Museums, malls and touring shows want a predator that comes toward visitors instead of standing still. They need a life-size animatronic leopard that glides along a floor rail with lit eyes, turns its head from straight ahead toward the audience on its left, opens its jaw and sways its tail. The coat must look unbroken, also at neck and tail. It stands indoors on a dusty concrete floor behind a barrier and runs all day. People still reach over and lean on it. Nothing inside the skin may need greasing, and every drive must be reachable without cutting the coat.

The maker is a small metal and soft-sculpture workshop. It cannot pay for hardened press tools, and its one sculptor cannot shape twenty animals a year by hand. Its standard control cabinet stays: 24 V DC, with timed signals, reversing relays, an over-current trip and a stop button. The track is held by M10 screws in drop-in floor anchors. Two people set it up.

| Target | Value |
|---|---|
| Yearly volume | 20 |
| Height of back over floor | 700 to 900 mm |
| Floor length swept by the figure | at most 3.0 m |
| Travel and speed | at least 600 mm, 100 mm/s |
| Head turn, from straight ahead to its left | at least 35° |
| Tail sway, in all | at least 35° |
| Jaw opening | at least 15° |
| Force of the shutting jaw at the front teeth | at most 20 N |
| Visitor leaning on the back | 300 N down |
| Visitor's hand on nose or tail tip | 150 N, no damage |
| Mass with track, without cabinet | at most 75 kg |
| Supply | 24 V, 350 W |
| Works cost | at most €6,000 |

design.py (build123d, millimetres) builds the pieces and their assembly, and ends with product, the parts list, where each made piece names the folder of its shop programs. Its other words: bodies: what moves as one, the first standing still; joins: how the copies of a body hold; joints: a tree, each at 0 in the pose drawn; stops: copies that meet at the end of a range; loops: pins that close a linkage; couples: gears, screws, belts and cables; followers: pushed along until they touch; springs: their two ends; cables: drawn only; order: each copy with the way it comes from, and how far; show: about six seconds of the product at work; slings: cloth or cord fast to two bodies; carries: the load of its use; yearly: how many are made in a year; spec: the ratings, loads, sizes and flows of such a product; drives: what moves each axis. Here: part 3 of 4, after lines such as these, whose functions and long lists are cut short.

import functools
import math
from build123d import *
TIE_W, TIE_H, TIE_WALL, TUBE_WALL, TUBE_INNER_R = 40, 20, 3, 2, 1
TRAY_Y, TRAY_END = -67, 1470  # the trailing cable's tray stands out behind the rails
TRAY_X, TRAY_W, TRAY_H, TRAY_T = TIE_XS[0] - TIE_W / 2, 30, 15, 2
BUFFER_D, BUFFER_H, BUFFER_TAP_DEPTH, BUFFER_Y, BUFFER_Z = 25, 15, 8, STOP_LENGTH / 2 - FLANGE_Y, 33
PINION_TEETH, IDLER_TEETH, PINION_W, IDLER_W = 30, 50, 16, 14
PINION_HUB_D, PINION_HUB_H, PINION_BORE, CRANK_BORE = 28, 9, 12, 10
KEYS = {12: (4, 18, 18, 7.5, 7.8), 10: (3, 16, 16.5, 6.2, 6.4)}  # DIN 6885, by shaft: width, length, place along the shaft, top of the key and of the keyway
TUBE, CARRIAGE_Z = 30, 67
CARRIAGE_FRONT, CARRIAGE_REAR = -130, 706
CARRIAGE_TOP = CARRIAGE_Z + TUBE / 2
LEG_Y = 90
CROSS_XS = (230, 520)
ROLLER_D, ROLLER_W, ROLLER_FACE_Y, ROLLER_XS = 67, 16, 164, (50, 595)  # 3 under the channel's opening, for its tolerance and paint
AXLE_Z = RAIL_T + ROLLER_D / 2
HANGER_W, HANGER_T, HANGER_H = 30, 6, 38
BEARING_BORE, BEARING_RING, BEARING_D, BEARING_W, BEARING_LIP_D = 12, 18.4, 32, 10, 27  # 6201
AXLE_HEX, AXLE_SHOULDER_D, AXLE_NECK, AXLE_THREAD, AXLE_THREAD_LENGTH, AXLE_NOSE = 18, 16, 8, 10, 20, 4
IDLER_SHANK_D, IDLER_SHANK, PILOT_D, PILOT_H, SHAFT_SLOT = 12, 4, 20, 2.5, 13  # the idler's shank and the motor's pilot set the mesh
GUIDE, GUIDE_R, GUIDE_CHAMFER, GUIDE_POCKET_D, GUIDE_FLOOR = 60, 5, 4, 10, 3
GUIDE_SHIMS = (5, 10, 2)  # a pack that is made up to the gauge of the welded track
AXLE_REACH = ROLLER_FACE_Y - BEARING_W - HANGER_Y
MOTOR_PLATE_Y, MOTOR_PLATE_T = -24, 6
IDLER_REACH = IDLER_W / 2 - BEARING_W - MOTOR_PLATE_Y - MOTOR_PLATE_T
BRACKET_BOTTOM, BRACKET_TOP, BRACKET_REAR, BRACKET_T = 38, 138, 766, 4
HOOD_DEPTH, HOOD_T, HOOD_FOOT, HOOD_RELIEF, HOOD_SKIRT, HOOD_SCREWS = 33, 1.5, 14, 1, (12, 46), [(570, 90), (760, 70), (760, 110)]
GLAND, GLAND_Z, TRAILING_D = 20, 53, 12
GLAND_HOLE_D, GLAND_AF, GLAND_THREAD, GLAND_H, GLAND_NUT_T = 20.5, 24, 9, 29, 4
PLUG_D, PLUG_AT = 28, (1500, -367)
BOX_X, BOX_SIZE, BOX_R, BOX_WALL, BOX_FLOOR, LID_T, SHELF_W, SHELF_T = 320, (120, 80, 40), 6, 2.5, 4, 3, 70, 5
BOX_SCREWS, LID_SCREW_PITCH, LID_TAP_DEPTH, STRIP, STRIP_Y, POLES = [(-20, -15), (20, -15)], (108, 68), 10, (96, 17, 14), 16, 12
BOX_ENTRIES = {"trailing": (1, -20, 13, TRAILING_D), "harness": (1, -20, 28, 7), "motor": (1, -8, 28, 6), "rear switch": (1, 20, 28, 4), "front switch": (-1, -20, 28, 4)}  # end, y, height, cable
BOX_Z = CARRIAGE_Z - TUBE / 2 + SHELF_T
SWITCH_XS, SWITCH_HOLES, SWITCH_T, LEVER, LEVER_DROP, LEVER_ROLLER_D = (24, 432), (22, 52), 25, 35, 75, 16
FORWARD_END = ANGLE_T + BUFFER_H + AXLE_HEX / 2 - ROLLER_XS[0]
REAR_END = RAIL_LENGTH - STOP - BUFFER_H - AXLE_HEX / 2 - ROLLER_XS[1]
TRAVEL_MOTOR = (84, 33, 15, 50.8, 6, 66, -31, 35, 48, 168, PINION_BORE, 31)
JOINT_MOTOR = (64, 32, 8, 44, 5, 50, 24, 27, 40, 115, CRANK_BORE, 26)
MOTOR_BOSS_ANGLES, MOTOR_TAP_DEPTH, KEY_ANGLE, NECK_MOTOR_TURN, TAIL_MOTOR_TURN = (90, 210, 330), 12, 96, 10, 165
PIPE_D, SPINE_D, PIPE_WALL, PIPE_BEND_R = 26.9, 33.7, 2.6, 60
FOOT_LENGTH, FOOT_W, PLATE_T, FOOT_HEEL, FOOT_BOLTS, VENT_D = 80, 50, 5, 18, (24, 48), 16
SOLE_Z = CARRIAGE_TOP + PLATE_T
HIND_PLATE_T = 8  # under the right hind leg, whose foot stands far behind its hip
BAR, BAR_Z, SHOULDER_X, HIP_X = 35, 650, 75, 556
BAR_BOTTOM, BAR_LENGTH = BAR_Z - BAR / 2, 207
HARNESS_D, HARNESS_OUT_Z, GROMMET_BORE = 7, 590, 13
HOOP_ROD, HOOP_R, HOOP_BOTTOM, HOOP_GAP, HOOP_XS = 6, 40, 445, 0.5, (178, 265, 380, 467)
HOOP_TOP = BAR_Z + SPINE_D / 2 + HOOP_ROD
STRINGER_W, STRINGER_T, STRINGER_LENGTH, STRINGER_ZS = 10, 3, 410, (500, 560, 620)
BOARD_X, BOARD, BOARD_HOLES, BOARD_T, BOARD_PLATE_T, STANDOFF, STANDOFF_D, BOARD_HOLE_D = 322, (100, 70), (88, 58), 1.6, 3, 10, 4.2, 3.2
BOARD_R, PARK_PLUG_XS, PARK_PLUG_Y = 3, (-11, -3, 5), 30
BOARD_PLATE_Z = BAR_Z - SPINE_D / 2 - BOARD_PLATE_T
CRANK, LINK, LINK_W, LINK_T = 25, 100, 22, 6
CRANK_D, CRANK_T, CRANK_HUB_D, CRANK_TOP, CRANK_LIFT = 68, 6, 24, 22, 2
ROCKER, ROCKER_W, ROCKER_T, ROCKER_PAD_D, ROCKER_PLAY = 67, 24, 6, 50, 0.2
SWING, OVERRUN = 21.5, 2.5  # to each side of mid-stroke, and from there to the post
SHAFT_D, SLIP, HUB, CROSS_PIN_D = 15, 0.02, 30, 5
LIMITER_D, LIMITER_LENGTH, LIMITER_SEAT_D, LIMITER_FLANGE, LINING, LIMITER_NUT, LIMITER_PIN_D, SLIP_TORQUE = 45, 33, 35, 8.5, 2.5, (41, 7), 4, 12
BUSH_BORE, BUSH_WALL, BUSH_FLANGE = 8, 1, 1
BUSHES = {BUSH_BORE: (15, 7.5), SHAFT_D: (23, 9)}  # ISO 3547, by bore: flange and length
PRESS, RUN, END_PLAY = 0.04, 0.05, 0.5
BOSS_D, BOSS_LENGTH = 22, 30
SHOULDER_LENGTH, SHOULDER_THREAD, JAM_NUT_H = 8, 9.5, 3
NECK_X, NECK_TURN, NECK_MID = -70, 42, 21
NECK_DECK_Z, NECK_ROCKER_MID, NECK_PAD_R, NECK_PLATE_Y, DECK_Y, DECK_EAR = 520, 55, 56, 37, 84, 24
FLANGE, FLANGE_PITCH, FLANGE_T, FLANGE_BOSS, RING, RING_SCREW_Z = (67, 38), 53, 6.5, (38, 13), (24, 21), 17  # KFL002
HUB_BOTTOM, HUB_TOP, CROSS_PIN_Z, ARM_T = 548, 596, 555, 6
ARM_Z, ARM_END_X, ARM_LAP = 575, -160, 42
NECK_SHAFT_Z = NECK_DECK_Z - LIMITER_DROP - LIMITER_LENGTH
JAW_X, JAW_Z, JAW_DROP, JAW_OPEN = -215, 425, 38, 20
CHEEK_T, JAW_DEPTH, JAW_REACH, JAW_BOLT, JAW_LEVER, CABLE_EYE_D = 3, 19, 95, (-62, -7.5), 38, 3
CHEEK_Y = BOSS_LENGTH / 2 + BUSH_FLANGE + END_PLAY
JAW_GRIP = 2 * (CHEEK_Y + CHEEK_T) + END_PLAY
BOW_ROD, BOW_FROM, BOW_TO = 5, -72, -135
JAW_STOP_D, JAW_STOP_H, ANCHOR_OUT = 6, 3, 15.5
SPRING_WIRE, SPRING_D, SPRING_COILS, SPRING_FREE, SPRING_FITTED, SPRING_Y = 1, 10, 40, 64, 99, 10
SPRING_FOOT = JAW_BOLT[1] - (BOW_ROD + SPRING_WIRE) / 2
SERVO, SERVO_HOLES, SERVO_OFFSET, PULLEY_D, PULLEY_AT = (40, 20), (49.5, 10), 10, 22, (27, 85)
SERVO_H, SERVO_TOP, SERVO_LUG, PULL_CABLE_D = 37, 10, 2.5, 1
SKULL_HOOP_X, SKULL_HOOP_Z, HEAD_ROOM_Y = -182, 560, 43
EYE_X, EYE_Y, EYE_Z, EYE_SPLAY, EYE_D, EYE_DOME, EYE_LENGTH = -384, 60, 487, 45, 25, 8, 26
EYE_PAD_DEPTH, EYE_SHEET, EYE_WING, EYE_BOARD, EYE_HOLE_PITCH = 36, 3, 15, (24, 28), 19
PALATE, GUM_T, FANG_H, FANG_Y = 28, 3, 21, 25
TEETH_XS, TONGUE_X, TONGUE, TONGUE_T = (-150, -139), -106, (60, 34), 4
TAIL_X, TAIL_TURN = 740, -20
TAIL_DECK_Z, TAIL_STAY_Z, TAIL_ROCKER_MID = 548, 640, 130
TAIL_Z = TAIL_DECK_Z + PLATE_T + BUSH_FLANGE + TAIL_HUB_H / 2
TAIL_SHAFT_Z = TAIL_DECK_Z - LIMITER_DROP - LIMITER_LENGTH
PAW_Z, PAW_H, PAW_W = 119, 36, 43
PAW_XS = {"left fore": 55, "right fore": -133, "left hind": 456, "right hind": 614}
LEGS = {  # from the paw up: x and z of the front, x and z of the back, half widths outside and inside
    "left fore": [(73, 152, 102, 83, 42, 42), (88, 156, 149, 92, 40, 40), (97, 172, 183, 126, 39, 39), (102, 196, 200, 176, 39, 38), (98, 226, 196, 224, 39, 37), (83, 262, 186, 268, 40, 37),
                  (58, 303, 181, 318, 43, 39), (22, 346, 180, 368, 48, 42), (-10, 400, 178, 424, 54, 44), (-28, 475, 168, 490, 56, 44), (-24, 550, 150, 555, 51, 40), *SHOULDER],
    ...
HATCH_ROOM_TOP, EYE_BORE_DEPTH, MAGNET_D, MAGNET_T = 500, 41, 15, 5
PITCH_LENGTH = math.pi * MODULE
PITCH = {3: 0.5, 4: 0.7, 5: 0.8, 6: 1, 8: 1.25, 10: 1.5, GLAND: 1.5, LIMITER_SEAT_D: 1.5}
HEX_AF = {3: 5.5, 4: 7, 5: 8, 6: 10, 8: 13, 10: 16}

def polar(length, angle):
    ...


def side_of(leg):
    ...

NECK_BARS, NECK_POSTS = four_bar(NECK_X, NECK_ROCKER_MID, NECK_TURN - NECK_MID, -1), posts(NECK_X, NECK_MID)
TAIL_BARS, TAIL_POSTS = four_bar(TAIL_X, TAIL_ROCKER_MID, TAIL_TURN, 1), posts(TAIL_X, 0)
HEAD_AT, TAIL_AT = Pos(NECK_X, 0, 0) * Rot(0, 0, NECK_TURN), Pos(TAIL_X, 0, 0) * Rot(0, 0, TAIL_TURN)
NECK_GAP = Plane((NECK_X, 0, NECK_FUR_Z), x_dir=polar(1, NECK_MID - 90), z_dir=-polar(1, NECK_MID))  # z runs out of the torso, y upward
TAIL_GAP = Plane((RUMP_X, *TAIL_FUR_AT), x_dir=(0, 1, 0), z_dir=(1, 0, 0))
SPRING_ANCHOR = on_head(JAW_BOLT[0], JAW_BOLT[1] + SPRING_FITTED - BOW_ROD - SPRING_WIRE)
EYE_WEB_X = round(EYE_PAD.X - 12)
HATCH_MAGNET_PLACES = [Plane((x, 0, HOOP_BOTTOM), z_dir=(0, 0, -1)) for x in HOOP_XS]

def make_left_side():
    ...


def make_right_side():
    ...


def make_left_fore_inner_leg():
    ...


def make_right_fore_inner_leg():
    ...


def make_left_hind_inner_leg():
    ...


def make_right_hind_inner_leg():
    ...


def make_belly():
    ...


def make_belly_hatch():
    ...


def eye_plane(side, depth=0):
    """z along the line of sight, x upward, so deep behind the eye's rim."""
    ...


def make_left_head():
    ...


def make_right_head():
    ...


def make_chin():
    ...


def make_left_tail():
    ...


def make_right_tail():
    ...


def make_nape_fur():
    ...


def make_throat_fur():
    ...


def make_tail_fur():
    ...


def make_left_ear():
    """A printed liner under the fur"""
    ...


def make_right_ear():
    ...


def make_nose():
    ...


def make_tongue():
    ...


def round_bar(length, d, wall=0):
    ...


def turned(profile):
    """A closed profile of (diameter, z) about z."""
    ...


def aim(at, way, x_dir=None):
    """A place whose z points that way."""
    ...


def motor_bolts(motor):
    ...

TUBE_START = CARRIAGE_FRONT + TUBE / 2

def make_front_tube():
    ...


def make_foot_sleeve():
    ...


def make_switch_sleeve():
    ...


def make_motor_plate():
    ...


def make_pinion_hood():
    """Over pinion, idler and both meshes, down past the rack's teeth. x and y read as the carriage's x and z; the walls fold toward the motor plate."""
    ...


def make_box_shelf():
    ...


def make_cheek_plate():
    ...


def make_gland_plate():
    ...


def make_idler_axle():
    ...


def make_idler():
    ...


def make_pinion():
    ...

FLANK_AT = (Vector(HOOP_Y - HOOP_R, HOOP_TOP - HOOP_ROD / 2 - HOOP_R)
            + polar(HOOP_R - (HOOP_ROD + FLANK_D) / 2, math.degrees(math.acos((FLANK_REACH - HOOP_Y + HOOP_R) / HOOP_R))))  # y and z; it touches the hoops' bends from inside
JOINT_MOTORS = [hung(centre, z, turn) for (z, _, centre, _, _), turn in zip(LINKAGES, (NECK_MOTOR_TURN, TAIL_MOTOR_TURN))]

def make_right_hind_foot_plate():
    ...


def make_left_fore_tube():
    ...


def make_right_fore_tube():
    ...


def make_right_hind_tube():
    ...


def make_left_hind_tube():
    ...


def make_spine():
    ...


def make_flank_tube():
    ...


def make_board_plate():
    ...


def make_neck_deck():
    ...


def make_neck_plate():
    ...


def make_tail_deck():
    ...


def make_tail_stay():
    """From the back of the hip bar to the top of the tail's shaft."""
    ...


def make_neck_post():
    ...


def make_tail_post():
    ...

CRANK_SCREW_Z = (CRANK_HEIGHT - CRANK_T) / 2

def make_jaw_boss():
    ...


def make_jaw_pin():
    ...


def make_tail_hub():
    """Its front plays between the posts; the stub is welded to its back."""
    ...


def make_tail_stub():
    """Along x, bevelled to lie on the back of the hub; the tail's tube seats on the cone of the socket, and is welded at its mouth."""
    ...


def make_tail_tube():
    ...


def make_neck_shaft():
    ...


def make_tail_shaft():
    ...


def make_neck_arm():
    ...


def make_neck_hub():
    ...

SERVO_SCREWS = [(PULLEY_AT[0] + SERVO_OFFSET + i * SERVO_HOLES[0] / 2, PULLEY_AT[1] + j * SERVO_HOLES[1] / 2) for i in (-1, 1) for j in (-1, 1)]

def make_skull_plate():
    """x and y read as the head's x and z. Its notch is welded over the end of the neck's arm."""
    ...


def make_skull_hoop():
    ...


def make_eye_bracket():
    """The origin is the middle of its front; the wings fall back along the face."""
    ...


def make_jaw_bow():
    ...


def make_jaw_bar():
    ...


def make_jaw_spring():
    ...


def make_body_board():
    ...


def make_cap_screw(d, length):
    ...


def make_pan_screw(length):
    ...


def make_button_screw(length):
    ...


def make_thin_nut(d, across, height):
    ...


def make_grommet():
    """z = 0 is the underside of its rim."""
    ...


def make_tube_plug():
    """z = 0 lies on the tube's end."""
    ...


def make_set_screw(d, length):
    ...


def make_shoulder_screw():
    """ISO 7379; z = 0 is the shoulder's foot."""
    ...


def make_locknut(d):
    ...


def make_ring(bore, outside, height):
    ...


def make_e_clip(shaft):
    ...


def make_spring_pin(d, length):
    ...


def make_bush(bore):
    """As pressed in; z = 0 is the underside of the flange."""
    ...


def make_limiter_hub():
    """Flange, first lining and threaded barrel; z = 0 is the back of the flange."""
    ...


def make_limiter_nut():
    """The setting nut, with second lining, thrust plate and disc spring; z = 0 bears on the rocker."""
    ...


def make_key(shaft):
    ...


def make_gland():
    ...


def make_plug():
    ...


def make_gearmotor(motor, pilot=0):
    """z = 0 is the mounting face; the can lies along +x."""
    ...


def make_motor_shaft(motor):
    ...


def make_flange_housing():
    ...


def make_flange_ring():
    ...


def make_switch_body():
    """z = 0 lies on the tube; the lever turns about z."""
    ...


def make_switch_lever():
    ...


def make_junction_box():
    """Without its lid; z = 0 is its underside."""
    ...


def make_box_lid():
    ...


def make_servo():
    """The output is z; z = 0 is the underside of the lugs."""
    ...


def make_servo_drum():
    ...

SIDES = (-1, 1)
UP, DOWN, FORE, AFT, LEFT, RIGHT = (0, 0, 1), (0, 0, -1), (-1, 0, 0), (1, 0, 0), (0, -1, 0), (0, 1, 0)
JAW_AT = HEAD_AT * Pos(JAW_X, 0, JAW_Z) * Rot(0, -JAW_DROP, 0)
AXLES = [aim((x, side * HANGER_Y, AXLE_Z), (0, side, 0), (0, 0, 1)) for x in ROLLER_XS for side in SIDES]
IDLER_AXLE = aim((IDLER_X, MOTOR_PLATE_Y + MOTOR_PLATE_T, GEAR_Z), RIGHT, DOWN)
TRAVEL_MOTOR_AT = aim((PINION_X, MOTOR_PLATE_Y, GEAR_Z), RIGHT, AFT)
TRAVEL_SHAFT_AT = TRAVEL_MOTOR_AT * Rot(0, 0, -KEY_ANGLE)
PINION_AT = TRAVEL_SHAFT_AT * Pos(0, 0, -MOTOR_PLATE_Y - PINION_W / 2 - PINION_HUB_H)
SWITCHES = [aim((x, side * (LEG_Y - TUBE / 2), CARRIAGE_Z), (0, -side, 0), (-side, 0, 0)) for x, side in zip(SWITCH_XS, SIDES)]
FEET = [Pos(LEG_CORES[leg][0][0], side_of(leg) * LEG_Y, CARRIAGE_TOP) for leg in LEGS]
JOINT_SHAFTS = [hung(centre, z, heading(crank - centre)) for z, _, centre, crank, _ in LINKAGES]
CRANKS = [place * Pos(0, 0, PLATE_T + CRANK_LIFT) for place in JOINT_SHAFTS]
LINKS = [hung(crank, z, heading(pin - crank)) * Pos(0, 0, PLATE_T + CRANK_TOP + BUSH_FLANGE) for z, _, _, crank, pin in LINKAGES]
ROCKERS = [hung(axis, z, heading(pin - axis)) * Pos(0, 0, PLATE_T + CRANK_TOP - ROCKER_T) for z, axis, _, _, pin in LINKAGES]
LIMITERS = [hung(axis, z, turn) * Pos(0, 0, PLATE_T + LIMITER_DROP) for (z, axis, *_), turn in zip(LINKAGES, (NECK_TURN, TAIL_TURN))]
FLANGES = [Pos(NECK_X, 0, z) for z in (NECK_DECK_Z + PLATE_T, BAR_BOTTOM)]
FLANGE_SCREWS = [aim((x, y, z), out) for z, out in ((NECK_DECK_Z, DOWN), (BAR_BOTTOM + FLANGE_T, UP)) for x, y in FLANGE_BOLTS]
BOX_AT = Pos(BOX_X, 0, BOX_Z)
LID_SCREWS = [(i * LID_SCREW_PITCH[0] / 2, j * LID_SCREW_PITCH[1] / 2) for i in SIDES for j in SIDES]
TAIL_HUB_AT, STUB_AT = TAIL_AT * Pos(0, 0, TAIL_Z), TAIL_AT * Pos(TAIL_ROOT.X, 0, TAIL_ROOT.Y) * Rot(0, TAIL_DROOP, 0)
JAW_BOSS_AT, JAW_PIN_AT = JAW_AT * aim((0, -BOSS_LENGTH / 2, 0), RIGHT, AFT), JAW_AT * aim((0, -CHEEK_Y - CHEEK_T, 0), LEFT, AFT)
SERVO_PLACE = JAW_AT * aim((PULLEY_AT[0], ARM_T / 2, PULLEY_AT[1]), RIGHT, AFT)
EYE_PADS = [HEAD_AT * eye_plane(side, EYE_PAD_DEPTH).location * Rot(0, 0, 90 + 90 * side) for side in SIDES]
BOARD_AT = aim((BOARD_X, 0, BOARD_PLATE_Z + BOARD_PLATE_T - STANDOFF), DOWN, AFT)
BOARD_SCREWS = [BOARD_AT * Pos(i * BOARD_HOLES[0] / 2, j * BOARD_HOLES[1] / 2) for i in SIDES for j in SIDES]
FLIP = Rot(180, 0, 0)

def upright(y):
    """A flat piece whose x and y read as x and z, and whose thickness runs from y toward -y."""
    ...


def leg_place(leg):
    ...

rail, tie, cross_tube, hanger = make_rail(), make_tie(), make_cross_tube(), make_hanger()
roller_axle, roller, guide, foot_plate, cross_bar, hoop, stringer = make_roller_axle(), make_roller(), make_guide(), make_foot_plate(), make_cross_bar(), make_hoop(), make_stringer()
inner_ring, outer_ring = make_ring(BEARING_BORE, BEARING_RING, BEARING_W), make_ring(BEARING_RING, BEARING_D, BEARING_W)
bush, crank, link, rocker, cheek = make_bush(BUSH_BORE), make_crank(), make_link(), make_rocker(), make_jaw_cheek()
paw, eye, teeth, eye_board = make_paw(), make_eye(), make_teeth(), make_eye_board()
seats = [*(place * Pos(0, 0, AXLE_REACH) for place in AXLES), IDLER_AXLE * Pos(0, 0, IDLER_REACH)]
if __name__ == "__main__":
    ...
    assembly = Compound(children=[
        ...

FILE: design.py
        Pos(TUBE_START, 0, CARRIAGE_Z) * Rot(0, 0, 90) * make_front_tube(),  # Front tube-1
        *[Pos(x, TUBE / 2 - LEG_Y, CARRIAGE_Z) * Rot(0, 0, 90) * cross_tube for x in CROSS_XS],  # Cross tube
        BOX_AT * Pos(0, 0, -SHELF_T) * make_box_shelf(),  # Box shelf-1
        *[place * Pos(-x, 0, -TUBE) * make_foot_sleeve() for place in FEET for x in FOOT_BOLTS],  # Foot sleeve
        *[place * Pos(-x, 0, -TUBE) * make_switch_sleeve() for place in SWITCHES for x in SWITCH_HOLES],  # Switch sleeve
        *[place * Pos(0, 0, -HANGER_T) * Rot(0, 0, -90) * hanger for place in AXLES],  # Hanger
        upright(MOTOR_PLATE_Y + MOTOR_PLATE_T) * make_motor_plate(),  # Motor plate-1
        upright(-LEG_Y - TUBE / 2) * make_cheek_plate(),  # Cheek plate-1
        aim((BRACKET_REAR - BRACKET_T, TRAY_Y, GLAND_Z), AFT, RIGHT) * make_gland_plate(),  # Gland plate-1
        *[place * roller_axle for place in AXLES],  # Roller axle
        IDLER_AXLE * make_idler_axle(),  # Idler axle-1
        *[place * Pos(0, 0, -HANGER_T) * FLIP * make_locknut(AXLE_THREAD) for place in (*AXLES, IDLER_AXLE)],  # Axle nut
        *[place * inner_ring for place in seats],  # Inner ring
        *[place * outer_ring for place in seats],  # Outer ring
        *[place * Pos(0, 0, BEARING_W) * make_e_clip(BEARING_BORE) for place in seats],  # Axle clip
        *[place * Pos(0, 0, BEARING_W - ROLLER_W) * roller for place in seats[:4]],  # Roller
        *[place * Pos(0, 0, BEARING_W + AXLE_NOSE) * make_ring(*GUIDE_SHIMS) for place in seats[:4]],  # Guide shim
        *[place * Pos(0, 0, BEARING_W + AXLE_NOSE + GUIDE_SHIMS[2]) * guide for place in seats[:4]],  # Guide
        *[place * Pos(0, 0, BEARING_W + AXLE_NOSE + GUIDE_SHIMS[2] + GUIDE_FLOOR) * make_cap_screw(5, 12) for place in seats[:4]],  # Guide screw
        seats[4] * Pos(0, 0, BEARING_W - IDLER_W) * make_idler(),  # Idler-1
        TRAVEL_MOTOR_AT * make_gearmotor(TRAVEL_MOTOR, PILOT_D - RUN),  # Travel motor-1
        TRAVEL_SHAFT_AT * make_motor_shaft(TRAVEL_MOTOR),  # Travel motor shaft-1
        *[TRAVEL_MOTOR_AT * Pos(p.X, p.Y, MOTOR_PLATE_T) * make_cap_screw(6, 16) for p in motor_bolts(TRAVEL_MOTOR)],  # Travel motor screw
        TRAVEL_SHAFT_AT * make_key(PINION_BORE),  # Pinion key-1
        PINION_AT * make_pinion(),  # Pinion-1
        PINION_AT * aim((KEYS[PINION_BORE][3] + 6, 0, PINION_HUB_H / 2), AFT) * make_set_screw(5, 6),  # Pinion set screw-1
        upright(MOTOR_PLATE_Y + MOTOR_PLATE_T + HOOD_DEPTH) * make_pinion_hood(),  # Pinion hood-1
        *[aim((x, MOTOR_PLATE_Y + MOTOR_PLATE_T + HOOD_T, z), RIGHT) * make_cap_screw(4, 8) for x, z in HOOD_SCREWS],  # Hood screw
        aim((BRACKET_REAR, TRAY_Y, GLAND_Z), AFT, RIGHT) * make_gland(),  # Gland-1
        aim((BRACKET_REAR - BRACKET_T, TRAY_Y, GLAND_Z), FORE, RIGHT) * make_thin_nut(GLAND, GLAND_AF, GLAND_NUT_T),  # Gland nut-1
        *[aim((HIP_X, y - LEG_Y, z), out) * make_grommet() for y, z, out in ((TUBE / 2, CARRIAGE_Z, RIGHT), (PIPE_D / 2, HARNESS_OUT_Z, RIGHT), (0, SOLE_Z, UP))],  # Grommet
        *[aim((CARRIAGE_REAR, side * LEG_Y, CARRIAGE_Z), AFT, RIGHT) * make_tube_plug() for side in SIDES],  # Tube plug
        aim((*PLUG_AT, PLUG_D / 2), FORE) * make_plug(),  # Plug-1
        BOX_AT * make_junction_box(),  # Junction box-1
        *[BOX_AT * Pos(x, y, BOX_FLOOR) * make_cap_screw(4, 8) for x, y in BOX_SCREWS],  # Box screw
        BOX_AT * Pos(0, 0, BOX_SIZE[2] - LID_T) * make_box_lid(),  # Box lid-1
        *[BOX_AT * Pos(x, y, BOX_SIZE[2]) * make_pan_screw(10) for x, y in LID_SCREWS],  # Lid screw
        *[place * make_switch_body() for place in SWITCHES],  # Limit switch
        *[place * make_switch_lever() for place in SWITCHES],  # Switch lever
        *[place * Pos(-x, 0, SWITCH_T) * make_cap_screw(4, 60) for place in SWITCHES for x in SWITCH_HOLES],  # Switch screw
        *[place * Pos(-x, 0, -TUBE) * FLIP * make_locknut(4) for place in SWITCHES for x in SWITCH_HOLES],  # Switch nut
        *[place * foot_plate for place in FEET[:3]],  # Foot plate
        FEET[3] * make_right_hind_foot_plate(),  # Right hind foot plate-1
        *[place * Pos(-x, 0, PLATE_T) * make_cap_screw(8, 45) for place in FEET[:3] for x in FOOT_BOLTS],  # Foot bolt
        *[FEET[3] * Pos(-x, 0, HIND_PLATE_T) * make_cap_screw(8, 50) for x in FOOT_BOLTS],  # Long foot bolt
        *[place * Pos(-x, 0, -TUBE) * FLIP * make_locknut(8) for place in FEET for x in FOOT_BOLTS],  # Foot nut
        leg_place("left fore") * make_left_fore_tube(),  # Left fore tube-1
        leg_place("right fore") * make_right_fore_tube(),  # Right fore tube-1
        leg_place("left hind") * make_left_hind_tube(),  # Left hind tube-1
        leg_place("right hind") * make_right_hind_tube(),  # Right hind tube-1
        *[Pos(x, -BAR_LENGTH / 2, BAR_Z) * Rot(0, 0, 90) * cross_bar for x in (SHOULDER_X, HIP_X)],  # Cross bar
        aim((SHOULDER_X + BAR / 2, 0, BAR_Z), AFT) * make_spine(),  # Spine-1
        *[aim((SHOULDER_X + BAR / 2, side * FLANK_AT.X, FLANK_AT.Y), AFT) * make_flank_tube() for side in SIDES],  # Flank tube
        *[aim((x, 0, (HOOP_TOP + HOOP_BOTTOM) / 2), AFT, RIGHT) * hoop for x in HOOP_XS],  # Hoop
        *[Pos(BOARD_X, side * (LEG_Y - STRINGER_T / 2), z) * stringer for side in SIDES for z in STRINGER_ZS],  # Stringer
        Pos(BOARD_X, 0, BOARD_PLATE_Z) * make_board_plate(),  # Board plate-1
        *[place * Pos(0, 0, -STANDOFF) * make_ring(3, STANDOFF_D, STANDOFF) for place in BOARD_SCREWS],  # Standoff
        BOARD_AT * make_body_board(),  # Body board-1
        *[place * Pos(0, 0, BOARD_T) * make_pan_screw(5) for place in (*BOARD_SCREWS, *(pad * Pos(side * EYE_HOLE_PITCH / 2, 0) for pad in EYE_PADS for side in SIDES))],  # Board screw
        Pos(0, 0, NECK_DECK_Z) * make_neck_deck(),  # Neck deck-1
        Pos(0, 0, BAR_BOTTOM - PLATE_T) * make_neck_plate(),  # Neck plate-1
        Pos(0, 0, TAIL_DECK_Z) * make_tail_deck(),  # Tail deck-1
        Pos(0, 0, TAIL_STAY_Z) * make_tail_stay(),  # Tail stay-1
        *[Pos(p.X, p.Y, NECK_DECK_Z + PLATE_T) * make_neck_post() for p in NECK_POSTS],  # Neck post
        *[Pos(p.X, p.Y, TAIL_DECK_Z + PLATE_T) * make_tail_post() for p in TAIL_POSTS],  # Tail post
        *[place * make_gearmotor(JOINT_MOTOR) for place in JOINT_MOTORS],  # Joint motor
        *[place * make_motor_shaft(JOINT_MOTOR) for place in JOINT_SHAFTS],  # Joint motor shaft
        *[place * Pos(p.X, p.Y, PLATE_T) * make_cap_screw(5, 12) for place in JOINT_MOTORS for p in motor_bolts(JOINT_MOTOR)],  # Joint motor screw
        *[place * crank for place in CRANKS],  # Crank
        *[place * make_key(CRANK_BORE) for place in JOINT_SHAFTS],  # Crank key
        *[place * aim((KEYS[CRANK_BORE][3] + 5, 0, CRANK_SCREW_Z), AFT) * make_set_screw(5, 5) for place in CRANKS],  # Crank set screw
        *[place * link for place in LINKS],  # Link
        *[place * Pos(x, 0) * bush for place in LINKS for x in (0, LINK)],  # Link bush
        *[place * Pos(x, 0, -BUSH_FLANGE) * make_shoulder_screw() for place in LINKS for x in (0, LINK)],  # Link pin
        *[place * Pos(x, 0, -BUSH_FLANGE - under) * FLIP * make_thin_nut(6, HEX_AF[6], JAM_NUT_H) for place in LINKS for x, under in ((0, CRANK_T), (LINK, ROCKER_T))],  # Jam nut
        *[place * rocker for place in ROCKERS],  # Rocker
        *[place * make_limiter_hub() for place in LIMITERS],  # Limiter hub
        *[place * Pos(0, 0, ROCKER_T) * make_limiter_nut() for place in ROCKERS],  # Limiter nut
        *[place * aim((0, -LIMITER_D / 2, LIMITER_FLANGE / 2), RIGHT) * make_spring_pin(LIMITER_PIN_D, LIMITER_D) for place in LIMITERS],  # Limiter pin
        JAW_BOSS_AT * make_jaw_boss(),  # Jaw boss-1
        *[JAW_BOSS_AT * end * bush for end in (Pos(), Pos(0, 0, BOSS_LENGTH) * FLIP)],  # Jaw bush
        JAW_PIN_AT * make_jaw_pin(),  # Jaw pin-1
        JAW_PIN_AT * Pos(0, 0, -JAW_GRIP) * Rot(0, 180, 0) * make_e_clip(BUSH_BORE),  # Jaw clip-1
        TAIL_HUB_AT * make_tail_hub(),  # Tail hub-1
        *[Pos(TAIL_X, 0, z + PLATE_T) * FLIP * make_bush(SHAFT_D) for z in (TAIL_DECK_Z, TAIL_STAY_Z)],  # Tail bush
        TAIL_AT * Pos(0, 0, TAIL_SHAFT_Z) * make_tail_shaft(),  # Tail shaft-1
        STUB_AT * make_tail_stub(),  # Tail stub-1
        TAIL_AT * upright(0) * make_tail_tube(),  # Tail tube-1
        *[place * make_flange_housing() for place in FLANGES],  # Flange bearing
        *[place * make_flange_ring() for place in FLANGES],  # Flange bearing ring
        *[place * make_button_screw(20) for place in FLANGE_SCREWS],  # Flange screw
        *[place * Pos(0, 0, -PLATE_T - FLANGE_T) * FLIP * make_locknut(6) for place in FLANGE_SCREWS],  # Flange nut
        *[place * aim(((SLIP - SHAFT_D) / 2 - 4, 0, RING_SCREW_Z), FORE) * make_set_screw(4, 4) for place in FLANGES],  # Ring set screw
        HEAD_AT * Pos(0, 0, NECK_SHAFT_Z) * make_neck_shaft(),  # Neck shaft-1
        HEAD_AT * Pos(0, 0, HUB_BOTTOM) * make_neck_hub(),  # Neck hub-1
        *[place * aim((0, -HUB / 2, 0), RIGHT) * make_spring_pin(CROSS_PIN_D, HUB) for place in (HEAD_AT * Pos(0, 0, CROSS_PIN_Z), TAIL_HUB_AT)],  # Cross pin
        HEAD_AT * Pos(ARM_END_X, 0, ARM_Z) * make_neck_arm(),  # Neck arm-1
        HEAD_AT * upright(ARM_T / 2) * make_skull_plate(),  # Skull plate-1
        HEAD_AT * aim((SKULL_HOOP_X, 0, SKULL_HOOP_Z), AFT, polar(1, 45).rotate(Axis.Y, 90)) * make_skull_hoop(),  # Skull hoop-1
        HEAD_AT * Pos(EYE_WEB_X, 0, EYE_Z) * make_eye_bracket(),  # Eye bracket-1
        *[place * eye_board for place in EYE_PADS],  # Eye board
        SERVO_PLACE * make_servo(),  # Servo-1
        SERVO_PLACE * make_servo_drum(),  # Servo drum-1
        *[JAW_AT * aim((x, ARM_T / 2 + SERVO_LUG, z), RIGHT) * make_cap_screw(3, 8) for x, z in SERVO_SCREWS],  # Servo screw
        HEAD_AT * aim((SPRING_ANCHOR[0], ANCHOR_OUT, SPRING_ANCHOR[1]), RIGHT) * make_cap_screw(5, 25),  # Spring anchor-1
        HEAD_AT * aim((SPRING_ANCHOR[0], -ARM_T / 2, SPRING_ANCHOR[1]), LEFT) * make_locknut(5),  # Anchor nut-1

        JAW_AT * Pos(JAW_BOLT[0], SPRING_Y, SPRING_FOOT) * make_jaw_spring(),  # Jaw spring-1
        JAW_AT * Pos(JAW_BOLT[0], 0, JAW_BOLT[1] + BOW_ROD / 2 + JAW_STOP_H) * turned([(0, 0), (JAW_STOP_D, 0), (JAW_STOP_D, -JAW_STOP_H), (0, -JAW_STOP_H)]),  # Jaw stop-1
        *[JAW_AT * upright(y) * cheek for y in (-CHEEK_Y, CHEEK_Y + CHEEK_T)],  # Jaw cheek
        JAW_AT * Pos(0, 0, BOW_ROD / 2 - JAW_DEPTH) * make_jaw_bow(),  # Jaw bow-1
        JAW_AT * aim((JAW_BOLT[0], -CHEEK_Y - CHEEK_T, JAW_BOLT[1]), RIGHT) * make_jaw_bar(),  # Jaw bar-1
        make_left_side(),  # Left side-1
        make_right_side(),  # Right side-1
        make_belly(),  # Belly-1
        make_belly_hatch(),  # Belly hatch-1
        make_left_fore_inner_leg(),  # Left fore inner leg-1
        make_right_fore_inner_leg(),  # Right fore inner leg-1
        make_left_hind_inner_leg(),  # Left hind inner leg-1
        make_right_hind_inner_leg(),  # Right hind inner leg-1
        *[Pos(x, side_of(leg) * LEG_Y, PAW_Z) * Rot(0, 0, -90) * paw for leg, x in PAW_XS.items()],  # Paw
        HEAD_AT * make_left_head(),  # Left head-1
        HEAD_AT * make_right_head(),  # Right head-1
        HEAD_AT * make_left_ear(),  # Left ear-1
        HEAD_AT * make_right_ear(),  # Right ear-1
        HEAD_AT * make_nose(),  # Nose-1
        *[HEAD_AT * eye_plane(side).location * eye for side in SIDES],  # Eye
        JAW_AT * Rot(90, 0, 0) * make_chin(),  # Chin-1
        *[JAW_AT * place * teeth for place in (Pos(TEETH_XS[0], 0), Pos(TEETH_XS[1], 0, PALATE) * FLIP)],  # Teeth
        JAW_AT * Pos(TONGUE_X, 0, GUM_T) * make_tongue(),  # Tongue-1
        TAIL_AT * make_left_tail(),  # Left tail-1
        TAIL_AT * make_right_tail(),  # Right tail-1
        NECK_GAP.location * make_nape_fur(),  # Nape fur-1
        NECK_GAP.location * make_throat_fur(),  # Throat fur-1
        TAIL_GAP.location * make_tail_fur(),  # Tail fur-1
        *[place.location * round_bar(MAGNET_T, MAGNET_D) for place in HATCH_MAGNET_PLACES],  # Magnet
    ])


def copies(name, *numbers):
    return [f"{name}-{k}" for k in numbers]


def every(name, count):
    return copies(name, *range(1, count + 1))


def point(place, *at):
    return [round(v, 3) for v in (place * Pos(*at)).position]


def way(place, *along):
    return [round(v, 5) for v in (place * Pos(*along)).position - place.position]


def made(name, material, finish, **words):
    return {name: {"folder": name.lower().replace(" ", "_"), "material": material, "finish": finish, **words}}


def thread(d, start, end, male=False):
    return {"male": male, "d": d, "pitch": PITCH[d], "from": list(start), "to": list(end)}


def motor_threads(motor):
    return [thread(motor[4], (p.X, p.Y, 0), (p.X, p.Y, -MOTOR_TAP_DEPTH)) for p in motor_bolts(motor)]


def put(names, come=None, travel=30):
    step = {"put": [names] if isinstance(names, str) else list(names)}
    return step if come is None else {**step, "from": list(come), "travel": travel}


def led(names, *moves):
    """It comes in by several straight moves, which are listed from its place outward."""
    return {**put(names), "path": [list(move) for move in moves]}


def group(name, steps):
    return {"group": name, "steps": steps}


def joined(kind, name, *others):
    return [[name, other, kind] for other in others]


def hinge(name, on, moves, place, **words):
    """About the z of that place."""
    return {"name": name, "type": "hinge", "on": on, "moves": moves, "at": point(place, 0, 0, 0), "axis": way(place, *UP), **words}


def cable(d, *through, finish="black rubber"):
    return {"d": d, "finish": finish, "through": [[body, list(at), list(along)] for body, at, along in through]}


def in_head(at, along, place=HEAD_AT, body="head"):
    return body, point(place, *at), way(place, *along)


def axle_steps(k, axle_copy, place):
    return [put(axle_copy, way(place, *UP), 25), put(f"Axle nut-{k}", way(place, *DOWN), 16)]


def wheel_steps(k, wheel, place):
    out = way(place, *UP)
    return [group(f"wheel {k}", [put(wheel), put([f"Outer ring-{k}", f"Inner ring-{k}"], out, 12)]), put(f"@wheel {k}", out, 22), put(f"Axle clip-{k}", way(place, *FORE), 16)]


def switch_steps(k):
    place, pair = SWITCHES[k - 1], (2 * k - 1, 2 * k)
    return [put(copies("Switch sleeve", *pair), way(place, *DOWN)), put([f"Limit switch-{k}", f"Switch lever-{k}"], UP, 50), put(copies("Switch screw", *pair), way(place, *UP), 62),
            put(copies("Switch nut", *pair), way(place, *DOWN), 8)]


def in_box(entry, out=0):
    """A cable's point at its entry into the junction box: just inside, or so far outside."""
    end, y, z, _ = BOX_ENTRIES[entry]
    return "figure", (BOX_X + end * (BOX_SIZE[0] / 2 + (out or -BOX_WALL)), y, BOX_Z + z), (end, 0, 0)


def to_motor(k, z):
    return "figure", point(JOINT_MOTORS[k], 29, -13, z), way(JOINT_MOTORS[k], *FORE)


def link_steps(k):
    """The torque limiter with its rocker, then the link."""
    bushes, pins = copies("Link bush", 2 * k - 1, 2 * k), copies("Link pin", 2 * k - 1, 2 * k)
    return [put(f"Limiter hub-{k}", DOWN, LIMITER_LENGTH + 2), put(f"Limiter pin-{k}", way(LIMITERS[k - 1], *LEFT), LIMITER_D + 2), put(f"Rocker-{k}", DOWN, 25), put(f"Limiter nut-{k}", DOWN, 18),
            group(f"link {k}", [put(f"Link-{k}"), put(bushes, UP, 10)]), put(f"@link {k}", DOWN, 20), put(pins, DOWN, 20), put(copies("Jam nut", 2 * k - 1, 2 * k), UP, 5)]


def motor_steps(k, *way_out):
    return [led([f"Joint motor-{k}", f"Joint motor shaft-{k}"], (0, 0, JOINT_MOTOR[-1] + 0.5), *way_out), put(copies("Joint motor screw", 3 * k - 2, 3 * k - 1, 3 * k), DOWN, 14),
            put(f"Crank key-{k}", way(CRANKS[k - 1], *AFT), 5), put(f"Crank-{k}", DOWN, 21), put(f"Crank set screw-{k}", way(CRANKS[k - 1], *AFT), 8)]


def limiter_copies(k):
    return [f"{name}-{k}" for name in ("Cross pin", "Limiter hub", "Limiter pin", "Limiter nut", "Rocker")] + [f"{name}-{2 * k}" for name in ("Link pin", "Jam nut")]


STEEL, BLACK, FUR = "mild steel S235", "#26282c paint", "#d98a2b fur"
TRAVEL_DRIVE = "worm gear motor with thermal cut-out, wiper type, 24 V 60 W, 35 rpm, 8 N m"
JOINT_DRIVE = "worm gear motor with park switch and thermal cut-out, 24 V 20 W, 15 rpm, 3 N m"
LIMITER_UNIT = f"friction torque limiter {LIMITER_D} x {LIMITER_LENGTH}, bored {SHAFT_D} H7 and cross-drilled, set to {SLIP_TORQUE} N m"
SERVO_UNIT, FLANGE_UNIT, SWITCH_UNIT = "winch servo with drum, 6 V 3 A, 2.5 N m", "flange bearing KFL002", "roller lever limit switch, normally closed, trips at 20 degrees, 24 V 5 A, IP65"
LEG_TUBES = [f"{leg.capitalize()} tube-1" for leg in LEGS]
FOOT_PLATES = [*every("Foot plate", 3), "Right hind foot plate-1"]
INNER_LEGS = [f"{leg.capitalize()} inner leg-1" for leg in LEGS]
SIDE_FOAM, HEAD_FOAM, TAIL_FOAM = ([f"{hand} {part}-1" for hand in ("Left", "Right")] for part in ("side", "head", "tail"))
NECK_FURS = ["Nape fur-1", "Throat fur-1"]
HEAD_FRAME = ["Skull plate-1", "Skull hoop-1", "Eye bracket-1", "Jaw boss-1", "Neck arm-1", "Neck hub-1"]
JAW_FRAME = [*every("Jaw cheek", 2), "Jaw bar-1", "Jaw bow-1"]
TAIL_FRAME = ["Tail hub-1", "Tail stub-1", "Tail tube-1"]
BODIES = {
    "track": ["Rail-1", "Rail-2", "Front angle-1", *every("Tie", 2), "Rear tie-1", "Cable tray-1", *every("Dog", 2), *every("Rack lug", 3), "Rack-1", *every("Rack washer", 3), *every("Rack screw", 3),
              "Stop bracket-1", *every("Stop screw", 2), *every("Buffer", 2), *every("Buffer screw", 2), "Plug-1"],
    "figure": [
        "Left tube-1", "Right tube-1", "Front tube-1", *every("Cross tube", 2), *every("Hanger", 4), "Motor plate-1", "Cheek plate-1", "Gland plate-1", *every("Roller axle", 4), "Idler axle-1",
        *every("Foot sleeve", 8), *every("Switch sleeve", 4), *every("Axle nut", 5), *every("Inner ring", 5), *every("Axle clip", 5), *every("Guide", 4), *every("Guide screw", 4),
        "Travel motor-1", *every("Travel motor screw", 3), "Gland-1", *every("Guide shim", 4), "Box shelf-1", "Junction box-1", "Box lid-1", *every("Lid screw", 4),
        *every("Box screw", 2), *every("Limit switch", 2), *every("Switch screw", 4), *every("Switch nut", 4), *FOOT_PLATES, *every("Foot bolt", 6), *every("Long foot bolt", 2), *every("Foot nut", 8), *LEG_TUBES,
        *every("Cross bar", 2), "Spine-1", *every("Flank tube", 2), *every("Hoop", 4), *every("Stringer", 6), "Board plate-1", *every("Standoff", 4), "Body board-1", *every("Board screw", 4), "Neck deck-1", "Neck plate-1",
        "Tail deck-1", "Tail stay-1", *every("Neck post", 2), *every("Tail post", 2), *every("Joint motor", 2), *every("Joint motor screw", 6), *every("Tail bush", 2), *every("Flange bearing", 2),
        *every("Flange screw", 4), *every("Flange nut", 4), *NECK_FURS, "Tail fur-1",
        "Pinion hood-1", *every("Hood screw", 3), "Gland nut-1", *every("Grommet", 3), *every("Tube plug", 2), *SIDE_FOAM, "Belly-1", "Belly hatch-1", *every("Magnet", 4), *INNER_LEGS, *every("Paw", 4)],
    **{f"roller {k}": [f"Roller-{k}", f"Outer ring-{k}"] for k in range(1, 5)},
    "idler": ["Idler-1", "Outer ring-5"],
    "pinion": ["Pinion-1", "Travel motor shaft-1", "Pinion key-1", "Pinion set screw-1"],
    **{f"lever {k}": [f"Switch lever-{k}"] for k in (1, 2)},
    **{f"{name} crank": [f"Crank-{k}", f"Joint motor shaft-{k}", f"Crank key-{k}", f"Crank set screw-{k}", f"Link pin-{2 * k - 1}", f"Jam nut-{2 * k - 1}"] for k, name in ((1, "neck"), (2, "tail"))},
    **{f"{name} link": [f"Link-{k}", *copies("Link bush", 2 * k - 1, 2 * k)] for k, name in ((1, "neck"), (2, "tail"))},
    "head": [*HEAD_FRAME, "Neck shaft-1", *limiter_copies(1), *every("Flange bearing ring", 2), *every("Ring set screw", 2), *every("Jaw bush", 2), *every("Eye board", 2),
             *copies("Board screw", 5, 6, 7, 8), "Servo-1", *every("Servo screw", 4), "Spring anchor-1", "Anchor nut-1", "Jaw spring-1", "Jaw stop-1", *HEAD_FOAM, "Left ear-1",
             "Right ear-1", "Nose-1", *every("Eye", 2), "Teeth-2"],
    "jaw": [*JAW_FRAME, "Jaw pin-1", "Jaw clip-1", "Chin-1", "Teeth-1", "Tongue-1"],
    "drum": ["Servo drum-1"],
    "tail": [*TAIL_FRAME, "Tail shaft-1", *limiter_copies(2), *TAIL_FOAM],
}
HARNESS_R = 3 * HARNESS_D
PULL = JAW_LEVER * math.sin(math.radians(JAW_OPEN))
BOARD_FACE_Z = BOARD_AT.position.Z - BOARD_T
PARK_PLUGS = [("figure", (BOARD_X + x + 1, PARK_PLUG_Y, BOARD_FACE_Z - 5), DOWN) for x in PARK_PLUG_XS]
OVER_TUBE, UNDER_TUBE, IN_TRAY = CARRIAGE_TOP + 5, CARRIAGE_Z - (TUBE + TRAILING_D + 1) / 2, TIE_H + TRAY_T + TRAILING_D / 2
UP_THE_LEG = [in_box("harness"), in_box("harness", 10), ("figure", (CROSS_XS[1], -38, OVER_TUBE + 2), AFT)] + [("figure", (HIP_X, y, z), along) for y, z, along in (
    (HARNESS_R - LEG_Y, CARRIAGE_Z - 2.5, LEFT), (-LEG_Y, CARRIAGE_Z - 2.5 + HARNESS_R, UP),
    (-LEG_Y, HARNESS_OUT_Z + 3.5 - HARNESS_R, UP), (HARNESS_R - LEG_Y, HARNESS_OUT_Z + 3.5, RIGHT))]

product = {
    "name": "Animatronic leopard on a rail",
    "yearly": 20,
    "pieces": {
        **{k: v for name in ("Rail", "Front angle", "Tie", "Rear tie", "Cable tray", "Dog", "Rack lug", "Stop bracket", "Left tube", "Right tube", "Front tube", "Cross tube", "Box shelf", "Hanger", "Motor plate",
                             "Cheek plate", "Gland plate", "Foot plate", "Right hind foot plate", "Pinion hood", "Left fore tube", "Right fore tube", "Left hind tube", "Right hind tube", "Cross bar", "Spine", "Flank tube", "Hoop", "Stringer",
                             "Board plate", "Neck deck", "Neck plate", "Neck post", "Tail deck", "Tail stay", "Tail post", "Link", "Tail hub", "Tail stub", "Tail tube", "Neck hub", "Neck arm", "Skull plate",
                             "Skull hoop", "Eye bracket", "Jaw boss", "Jaw cheek", "Jaw bow", "Jaw bar")
           for k, v in made(name, STEEL, BLACK).items()},
        **{k: v for name in ("Left side", "Right side", "Belly", "Belly hatch", "Left fore inner leg", "Right fore inner leg", "Left hind inner leg", "Right hind inner leg",
                             "Paw", "Left head", "Right head", "Chin", "Left tail", "Right tail") for k, v in made(name, "foam", FUR).items()},
        **{k: v for name in ("Nape fur", "Throat fur", "Tail fur") for k, v in made(name, "fabric", FUR).items()},
        **made("Left ear", "PA12", FUR),
        **made("Right ear", "PA12", FUR),
        **made("Nose", "PA12", "#2f2a2a paint"),
        **made("Teeth", "PA12", "#efe8d6 plastic"),
        **made("Tongue", "foam", "#c9666e plastic"),
        **made("Eye", "acrylic", "clear"),
        **made("Rack", "steel C45", "blackened steel"),
        **made("Idler", "steel C45", "blackened steel"),
        **made("Pinion", "steel C45", "blackened steel"),
        **made("Roller", "steel C45", "blackened steel"),
        **made("Roller axle", "steel C45", "blackened steel"),
        **made("Idler axle", "steel C45", "blackened steel"),
        **made("Neck shaft", "steel C45", "blackened steel"),
        **made("Tail shaft", "steel C45", "blackened steel"),
        **made("Crank", STEEL, "blackened steel"),
        **made("Rocker", STEEL, "blackened steel"),
        **made("Foot sleeve", STEEL, "blackened steel"),
        **made("Switch sleeve", STEEL, "blackened steel"),
        **made("Jaw pin", STEEL, "blackened steel"),
        **made("Guide", "acetal (POM)", "black plastic"),
        **made("Jaw spring", "spring steel", "steel"),
        **made("Body board", "FR4", "green"),
        **made("Eye board", "FR4", "white"),
        # Screws and jam nuts without a nylon ring are set with medium threadlocker
        **{name: {"bought": size, "finish": "blackened steel"} for name, size in {
            "Rack screw": "ISO4762 M6x16", "Stop screw": "ISO4762 M5x10", "Guide screw": "ISO4762 M5x12", "Travel motor screw": "ISO4762 M6x16", "Box screw": "ISO4762 M4x8",
            "Hood screw": "ISO4762 M4x8", "Switch screw": "ISO4762 M4x60", "Foot bolt": "ISO4762 M8x45", "Long foot bolt": "ISO4762 M8x50", "Joint motor screw": "ISO4762 M5x12", "Flange screw": "ISO7380 M6x20", "Spring anchor": "ISO4762 M5x25",
            "Pinion set screw": "ISO4026 M5x6", "Crank set screw": "ISO4026 M5x5", "Ring set screw": "ISO4026 M4x4", "Axle clip": "DIN6799 9", "Jaw clip": "DIN6799 6",
            "Axle nut": "ISO7040 M10", "Foot nut": "ISO7040 M8", "Anchor nut": "ISO7040 M5", "Switch nut": "ISO10511 M4", "Flange nut": "ISO7040 M6", "Jam nut": "ISO4035 M6",
            "Buffer screw": "ISO7380 M6x10", "Rack washer": "ISO7089 M6", "Servo screw": "ISO4762 M3x8"}.items()},
        **{name: {"bought": size} for name, size in {
            "Board screw": "ISO7045 M3x5", "Lid screw": "ISO7045 M3x10", "Magnet": "MAGNET 15x5", "Standoff": "STANDOFF M3x10", "Jaw stop": "FOOT 6x3",
            "Inner ring": "BEARING 6201", "Outer ring": "BEARING 6201"}.items()},
        "Gland": {"bought": "cable gland M20 x 1.5 for cable of 7 to 13 mm", "material": "PA6", "finish": "black plastic", "grams": 12, "threads": [thread(GLAND, (0, 0, 0), (0, 0, -GLAND_THREAD), True)]},
        "Gland nut": {"bought": "gland locknut M20 x 1.5", "material": "brass", "finish": "zinc steel", "grams": 6, "threads": [thread(GLAND, (0, 0, 0), (0, 0, GLAND_NUT_T))]},
        "Grommet": {"bought": "push-in cable grommet for a 16 mm hole", "material": "rubber", "finish": "black rubber", "grams": 1},
        "Tube plug": {"bought": "ribbed end plug for tube 30 x 30 x 2", "material": "HDPE", "finish": "black plastic", "grams": 5},
        "Link pin": {"bought": "shoulder screw ISO 7379 8 x 8, M6", "material": "steel", "finish": "blackened steel", "grams": 11, "threads": [thread(6, (0, 0, 0), (0, 0, -SHOULDER_THREAD), True)]},
        "Cross pin": {"bought": "slotted spring pin ISO 8752 5 x 30", "material": "spring steel", "finish": "blackened steel", "grams": 3},
        "Limiter pin": {"bought": "slotted spring pin ISO 8752 4 x 45", "material": "spring steel", "finish": "blackened steel", "grams": 3},
        "Limiter hub": {"bought": LIMITER_UNIT, "material": "steel", "finish": "blackened steel", "grams": 230,
                        "threads": [thread(LIMITER_SEAT_D, (0, 0, LIMITER_LENGTH), (0, 0, LIMITER_FLANGE + LINING + ROCKER_T - 2), True)]},
        "Limiter nut": {"bought": LIMITER_UNIT, "material": "steel", "finish": "blackened steel", "grams": 60,
                        "threads": [thread(LIMITER_SEAT_D, (0, 0, 0), (0, 0, LIMITER_LENGTH - LIMITER_FLANGE - LINING - ROCKER_T))]},
        **{name: {"bought": f"flanged bush ISO 3547 {bore} x {bore + 2 * BUSH_WALL} x {BUSHES[bore][1]}, steel-backed PTFE, runs dry", "material": "steel", "finish": "zinc steel", "grams": grams}
           for name, bore, grams in (("Link bush", BUSH_BORE, 2), ("Jaw bush", BUSH_BORE, 2), ("Tail bush", SHAFT_D, 5))},
        "Guide shim": {"bought": "shim washers DIN 988 5 x 10, a pack of 2 mm", "material": "steel", "finish": "steel", "grams": 1},
        "Pinion key": {"bought": "parallel key DIN 6885 A 4 x 4 x 18", "material": "steel", "finish": "steel", "grams": 2},
        "Crank key": {"bought": "parallel key DIN 6885 A 3 x 3 x 16", "material": "steel", "finish": "steel", "grams": 1},
        "Buffer": {"bought": "rubber buffer 25 x 15 with a steel M6 socket", "material": "rubber", "finish": "black rubber", "grams": 18, "threads": [thread(6, (0, 0, 0), (0, 0, BUFFER_TAP_DEPTH))]},
        "Plug": {"bought": "keyed circular plug with locking ring, 12 poles, 24 V 13 A", "material": "zinc", "finish": "#7a4a3a paint", "grams": 60},
        "Junction box": {"bought": "junction box 120 x 80 x 40 with membrane entries and a terminal strip, 12 poles, 24 V 15 A", "material": "ABS", "finish": "black plastic", "grams": 110,
                         "threads": [thread(3, (x, y, BOX_SIZE[2] - LID_T), (x, y, BOX_SIZE[2] - LID_T - LID_TAP_DEPTH)) for x, y in LID_SCREWS]},
        "Box lid": {"bought": "gasketed lid of the junction box, 120 x 80", "material": "ABS", "finish": "black plastic", "grams": 30},
        "Limit switch": {"bought": SWITCH_UNIT, "material": "zinc", "finish": BLACK, "grams": 120},
        "Switch lever": {"bought": SWITCH_UNIT, "material": "steel", "finish": "zinc steel", "grams": 20},
        "Travel motor": {"bought": TRAVEL_DRIVE, "material": "steel", "finish": "#34373d paint", "grams": 2500, "threads": motor_threads(TRAVEL_MOTOR)},
        "Travel motor shaft": {"bought": TRAVEL_DRIVE, "material": "steel", "finish": "steel", "grams": 44},
        "Joint motor": {"bought": JOINT_DRIVE, "material": "steel", "finish": "zinc steel", "grams": 940, "threads": motor_threads(JOINT_MOTOR)},
        "Joint motor shaft": {"bought": JOINT_DRIVE, "material": "steel", "finish": "steel", "grams": 28},
        "Flange bearing": {"bought": FLANGE_UNIT, "material": "zinc", "finish": "zinc", "grams": 55},
        "Flange bearing ring": {"bought": FLANGE_UNIT, "material": "steel", "finish": "steel", "grams": 35,
                                "threads": [thread(4, (-RING[0] / 2, 0, RING_SCREW_Z), (-SHAFT_D / 2, 0, RING_SCREW_Z))]},
        "Servo": {"bought": SERVO_UNIT, "material": "ABS", "finish": "black plastic", "grams": 60},
        "Servo drum": {"bought": SERVO_UNIT, "material": "aluminium", "finish": "aluminium", "grams": 8},
    },
    "bodies": BODIES,
    "joins": [
        # MIG welds. The rails are welded in a jig that holds their webs to the gauge
        *(join for rail in every("Rail", 2) for join in joined("weld", rail, "Front angle-1", *every("Tie", 2), "Rear tie-1")),
        *joined("weld", "Cable tray-1", *every("Tie", 2), "Rear tie-1"),
        ["Dog-1", "Front angle-1", "weld"], ["Dog-2", "Tie-2", "weld"],
        *([f"Rack lug-{k}", tie, "weld"] for k, tie in enumerate([*every("Tie", 2), "Rear tie-1"], 1)),
        *joined("weld", "Left tube-1", "Front tube-1", *every("Cross tube", 2), "Box shelf-1", *copies("Hanger", 1, 3), "Cheek plate-1"),
        *joined("weld", "Right tube-1", "Front tube-1", *every("Cross tube", 2), "Box shelf-1", *copies("Hanger", 2, 4)),
        *joined("weld", "Motor plate-1", "Cross tube-2", "Gland plate-1"),
        ["Gland plate-1", "Cheek plate-1", "weld"],
        *joined("weld", "Spine-1", *every("Cross bar", 2), *every("Hoop", 4), "Board plate-1"),
        *(join for tube in every("Flank tube", 2) for join in joined("weld", tube, *every("Cross bar", 2), *every("Hoop", 4))),
        *(join for stringer in every("Stringer", 6) for join in joined("weld", stringer, *every("Hoop", 4))),
        *(join for k, tube in enumerate(LEG_TUBES) for join in joined("weld", tube, FOOT_PLATES[k], f"Cross bar-{k // 2 + 1}", ("Neck deck-1", "Tail deck-1")[k // 2])),
        ["Neck plate-1", "Cross bar-1", "weld"],
        ["Tail stay-1", "Cross bar-2", "weld"],
        *(join for k in (1, 2) for join in (*joined("weld", f"Neck post-{k}", "Neck deck-1", "Neck plate-1"), *joined("weld", f"Tail post-{k}", "Tail deck-1", "Tail stay-1"))),
        *joined("weld", "Skull plate-1", *HEAD_FRAME[1:5]),
        ["Neck hub-1", "Neck arm-1", "weld"],
        *(join for cheek in every("Jaw cheek", 2) for join in joined("weld", cheek, "Jaw bar-1", "Jaw bow-1")),
        *joined("weld", "Tail stub-1", "Tail hub-1", "Tail tube-1"),
        # Press fits and clips
        *([f"Outer ring-{k}", wheel, "press"] for k, wheel in enumerate([*every("Roller", 4), "Idler-1"], 1)),
        *([f"Link bush-{k}", f"Link-{(k + 1) // 2}", "press"] for k in range(1, 5)),
        *joined("press", "Jaw boss-1", *every("Jaw bush", 2)),
        ["Tail bush-1", "Tail deck-1", "press"], ["Tail bush-2", "Tail stay-1", "press"],
        ["Grommet-1", "Left tube-1", "press"], ["Grommet-2", "Left hind tube-1", "press"], ["Grommet-3", "Foot plate-3", "press"],
        ["Tube plug-1", "Left tube-1", "press"], ["Tube plug-2", "Right tube-1", "press"],
        *joined("press", "Board plate-1", *every("Standoff", 4)),
        *(join for k, name in enumerate(("Neck", "Tail"), 1)
          for join in (*joined("press", f"Cross pin-{k}", f"{name} hub-1", f"{name} shaft-1"), *joined("press", f"Limiter pin-{k}", f"Limiter hub-{k}", f"{name} shaft-1"))),
        *([f"Axle clip-{k}", shaft, "snap"] for k, shaft in enumerate([*every("Roller axle", 4), "Idler axle-1"], 1)),
        ["Jaw clip-1", "Jaw pin-1", "snap"],
        # For service the belly hatch comes off, and the hook-and-loop seams between nape and throat fur open to the neck's bearings and the jaw's servo
        *(join for k in range(1, 5) for join in ([f"Magnet-{k}", "Belly hatch-1", "glue"], [f"Magnet-{k}", f"Hoop-{k}", "magnet"])),
        # Contact cement
        *([*halves, "glue"] for halves in (SIDE_FOAM, HEAD_FOAM, TAIL_FOAM)),
        *(join for k, half in enumerate(SIDE_FOAM) for join in joined("glue", half, "Belly-1", *every("Hoop", 4), *copies("Stringer", 3 * k + 1, 3 * k + 2, 3 * k + 3), *NECK_FURS, "Tail fur-1")),
        *(join for half in HEAD_FOAM for join in joined("glue", half, half.replace("head", "ear"), "Skull plate-1", *NECK_FURS)),
        *joined("glue", "Left head-1", "Nose-1", "Teeth-2"),
        *(join for half in TAIL_FOAM for join in joined("glue", half, *TAIL_FRAME[1:], "Tail fur-1")),
        ["Throat fur-1", "Belly-1", "glue"],
        *(join for k, leg in enumerate(LEGS) for join in joined("glue", f"{leg.split()[0].capitalize()} side-1", LEG_TUBES[k], INNER_LEGS[k], f"Paw-{k + 1}")),
        *([INNER_LEGS[k], f"Paw-{k + 1}", "glue"] for k in range(4)),
        ["Eye-1", "Left head-1", "glue"], ["Eye-2", "Right head-1", "glue"],
        *joined("glue", "Chin-1", "Jaw bow-1", *every("Jaw cheek", 2), "Teeth-1"),
        ["Tongue-1", "Teeth-1", "glue"],
        ["Jaw stop-1", "Skull plate-1", "glue"],  # self-adhesive
    ],
    "joints": [
        # The range ends at the buffers; the limit switches trip about 10 mm before them
        {"name": "travel", "type": "slide", "on": "track", "moves": "figure", "at": [ROLLER_XS[0], 0, AXLE_Z], "axis": list(AFT), "range": [FORWARD_END, REAR_END]},
        *(hinge(f"roller {k}", "figure", f"roller {k}", place * Pos(0, 0, AXLE_REACH + BEARING_W / 2)) for k, place in enumerate(AXLES, 1)),
        hinge("idler", "figure", "idler", IDLER_AXLE * Pos(0, 0, IDLER_REACH + BEARING_W / 2)),
        hinge("pinion", "figure", "pinion", TRAVEL_MOTOR_AT),
        *(hinge(f"lever {k}", "figure", f"lever {k}", place * Pos(0, 0, SWITCH_T) * FLIP, range=[0, 70]) for k, place in enumerate(SWITCHES, 1)),
        hinge("neck", "figure", "head", Pos(NECK_X, 0, HUB_BOTTOM), range=[NECK_MID - NECK_TURN - SWING, NECK_MID - NECK_TURN + SWING]),
        hinge("jaw", "head", "jaw", JAW_AT * aim((0, 0, 0), LEFT), range=[0, JAW_OPEN]),
        hinge("drum", "head", "drum", SERVO_PLACE * Pos(0, 0, SERVO_TOP) * FLIP),
        hinge("tail", "figure", "tail", Pos(TAIL_X, 0, TAIL_Z), range=[-TAIL_TURN - SWING, -TAIL_TURN + SWING]),
        *(joint for k, name in enumerate(("neck", "tail")) for joint in (hinge(f"{name} crank", "figure", f"{name} crank", JOINT_MOTORS[k]), hinge(f"{name} link", f"{name} crank", f"{name} link", LINKS[k]))),
    ],
    "loops": [{"between": [f"{name} link", body], "at": point(LINKS[k], LINK, 0, 0), "axis": list(UP)} for k, (name, body) in enumerate((("neck", "head"), ("tail", "tail")))],
    "couples": [
        {"follows": "idler", "drive": "travel", "ratio": 360 / (IDLER_TEETH * PITCH_LENGTH), "between": ["Idler-1", "Rack-1"]},
        {"follows": "pinion", "drive": "idler", "ratio": -IDLER_TEETH / PINION_TEETH, "between": ["Pinion-1", "Idler-1"]},
        *({"follows": f"roller {k}", "drive": "travel", "between": [f"Roller-{k}", f"Rail-{2 - k % 2}"], "friction": True} for k in range(1, 5)),
        {"follows": "drum", "drive": "jaw", "ratio": math.degrees(2 * PULL / PULLEY_D) / JAW_OPEN, "cable": True},  # the drum pulls the jaw open and the spring shuts it
    ],
    "followers": [{"joint": f"lever {k}", "between": [f"Switch lever-{k}", f"Dog-{k}"], "toward": -1} for k in (1, 2)],
    "stops": [{"joint": "travel", "at": FORWARD_END, "between": ["Roller axle-1", "Buffer-1"]}, {"joint": "travel", "at": REAR_END, "between": ["Roller axle-3", "Buffer-2"]},
              {"joint": "jaw", "at": 0, "between": ["Jaw bar-1", "Jaw stop-1"]}],
    "slings": [*([fur, "figure", "head"] for fur in NECK_FURS), ["Tail fur-1", "figure", "tail"]],
    "springs": [{"copy": "Jaw spring-1", "from": ["jaw", point(JAW_AT, JAW_BOLT[0], SPRING_Y, SPRING_FOOT)],
                 "to": ["head", point(JAW_AT, JAW_BOLT[0], SPRING_Y, SPRING_FOOT + SPRING_FITTED)]}],
    # The worms hold travel, neck and tail. The neck and tail motors turn their cranks one way, and the links rock the axes; torque and speed are those of mid-stroke
    # A push on nose or tail slips the limiter, which leaves the motor 4.8 N m at most, and the post takes the rest. The next stroke slips it back against that post
    "drives": [
        {"joint": "travel", "by": ["Travel motor-1", "Travel motor shaft-1"], "rated": 250, "peak": 600, "speed": 110},
        {"joint": "neck", "by": ["Joint motor-1", "Joint motor shaft-1"], "rated": 8, "peak": SLIP_TORQUE, "speed": 33},
        {"joint": "jaw", "by": ["Servo-1", "Servo drum-1"], "rated": 2.5, "peak": 7, "speed": 40},
        {"joint": "tail", "by": ["Joint motor-2", "Joint motor shaft-2"], "rated": 8, "peak": SLIP_TORQUE, "speed": 33},
    ],
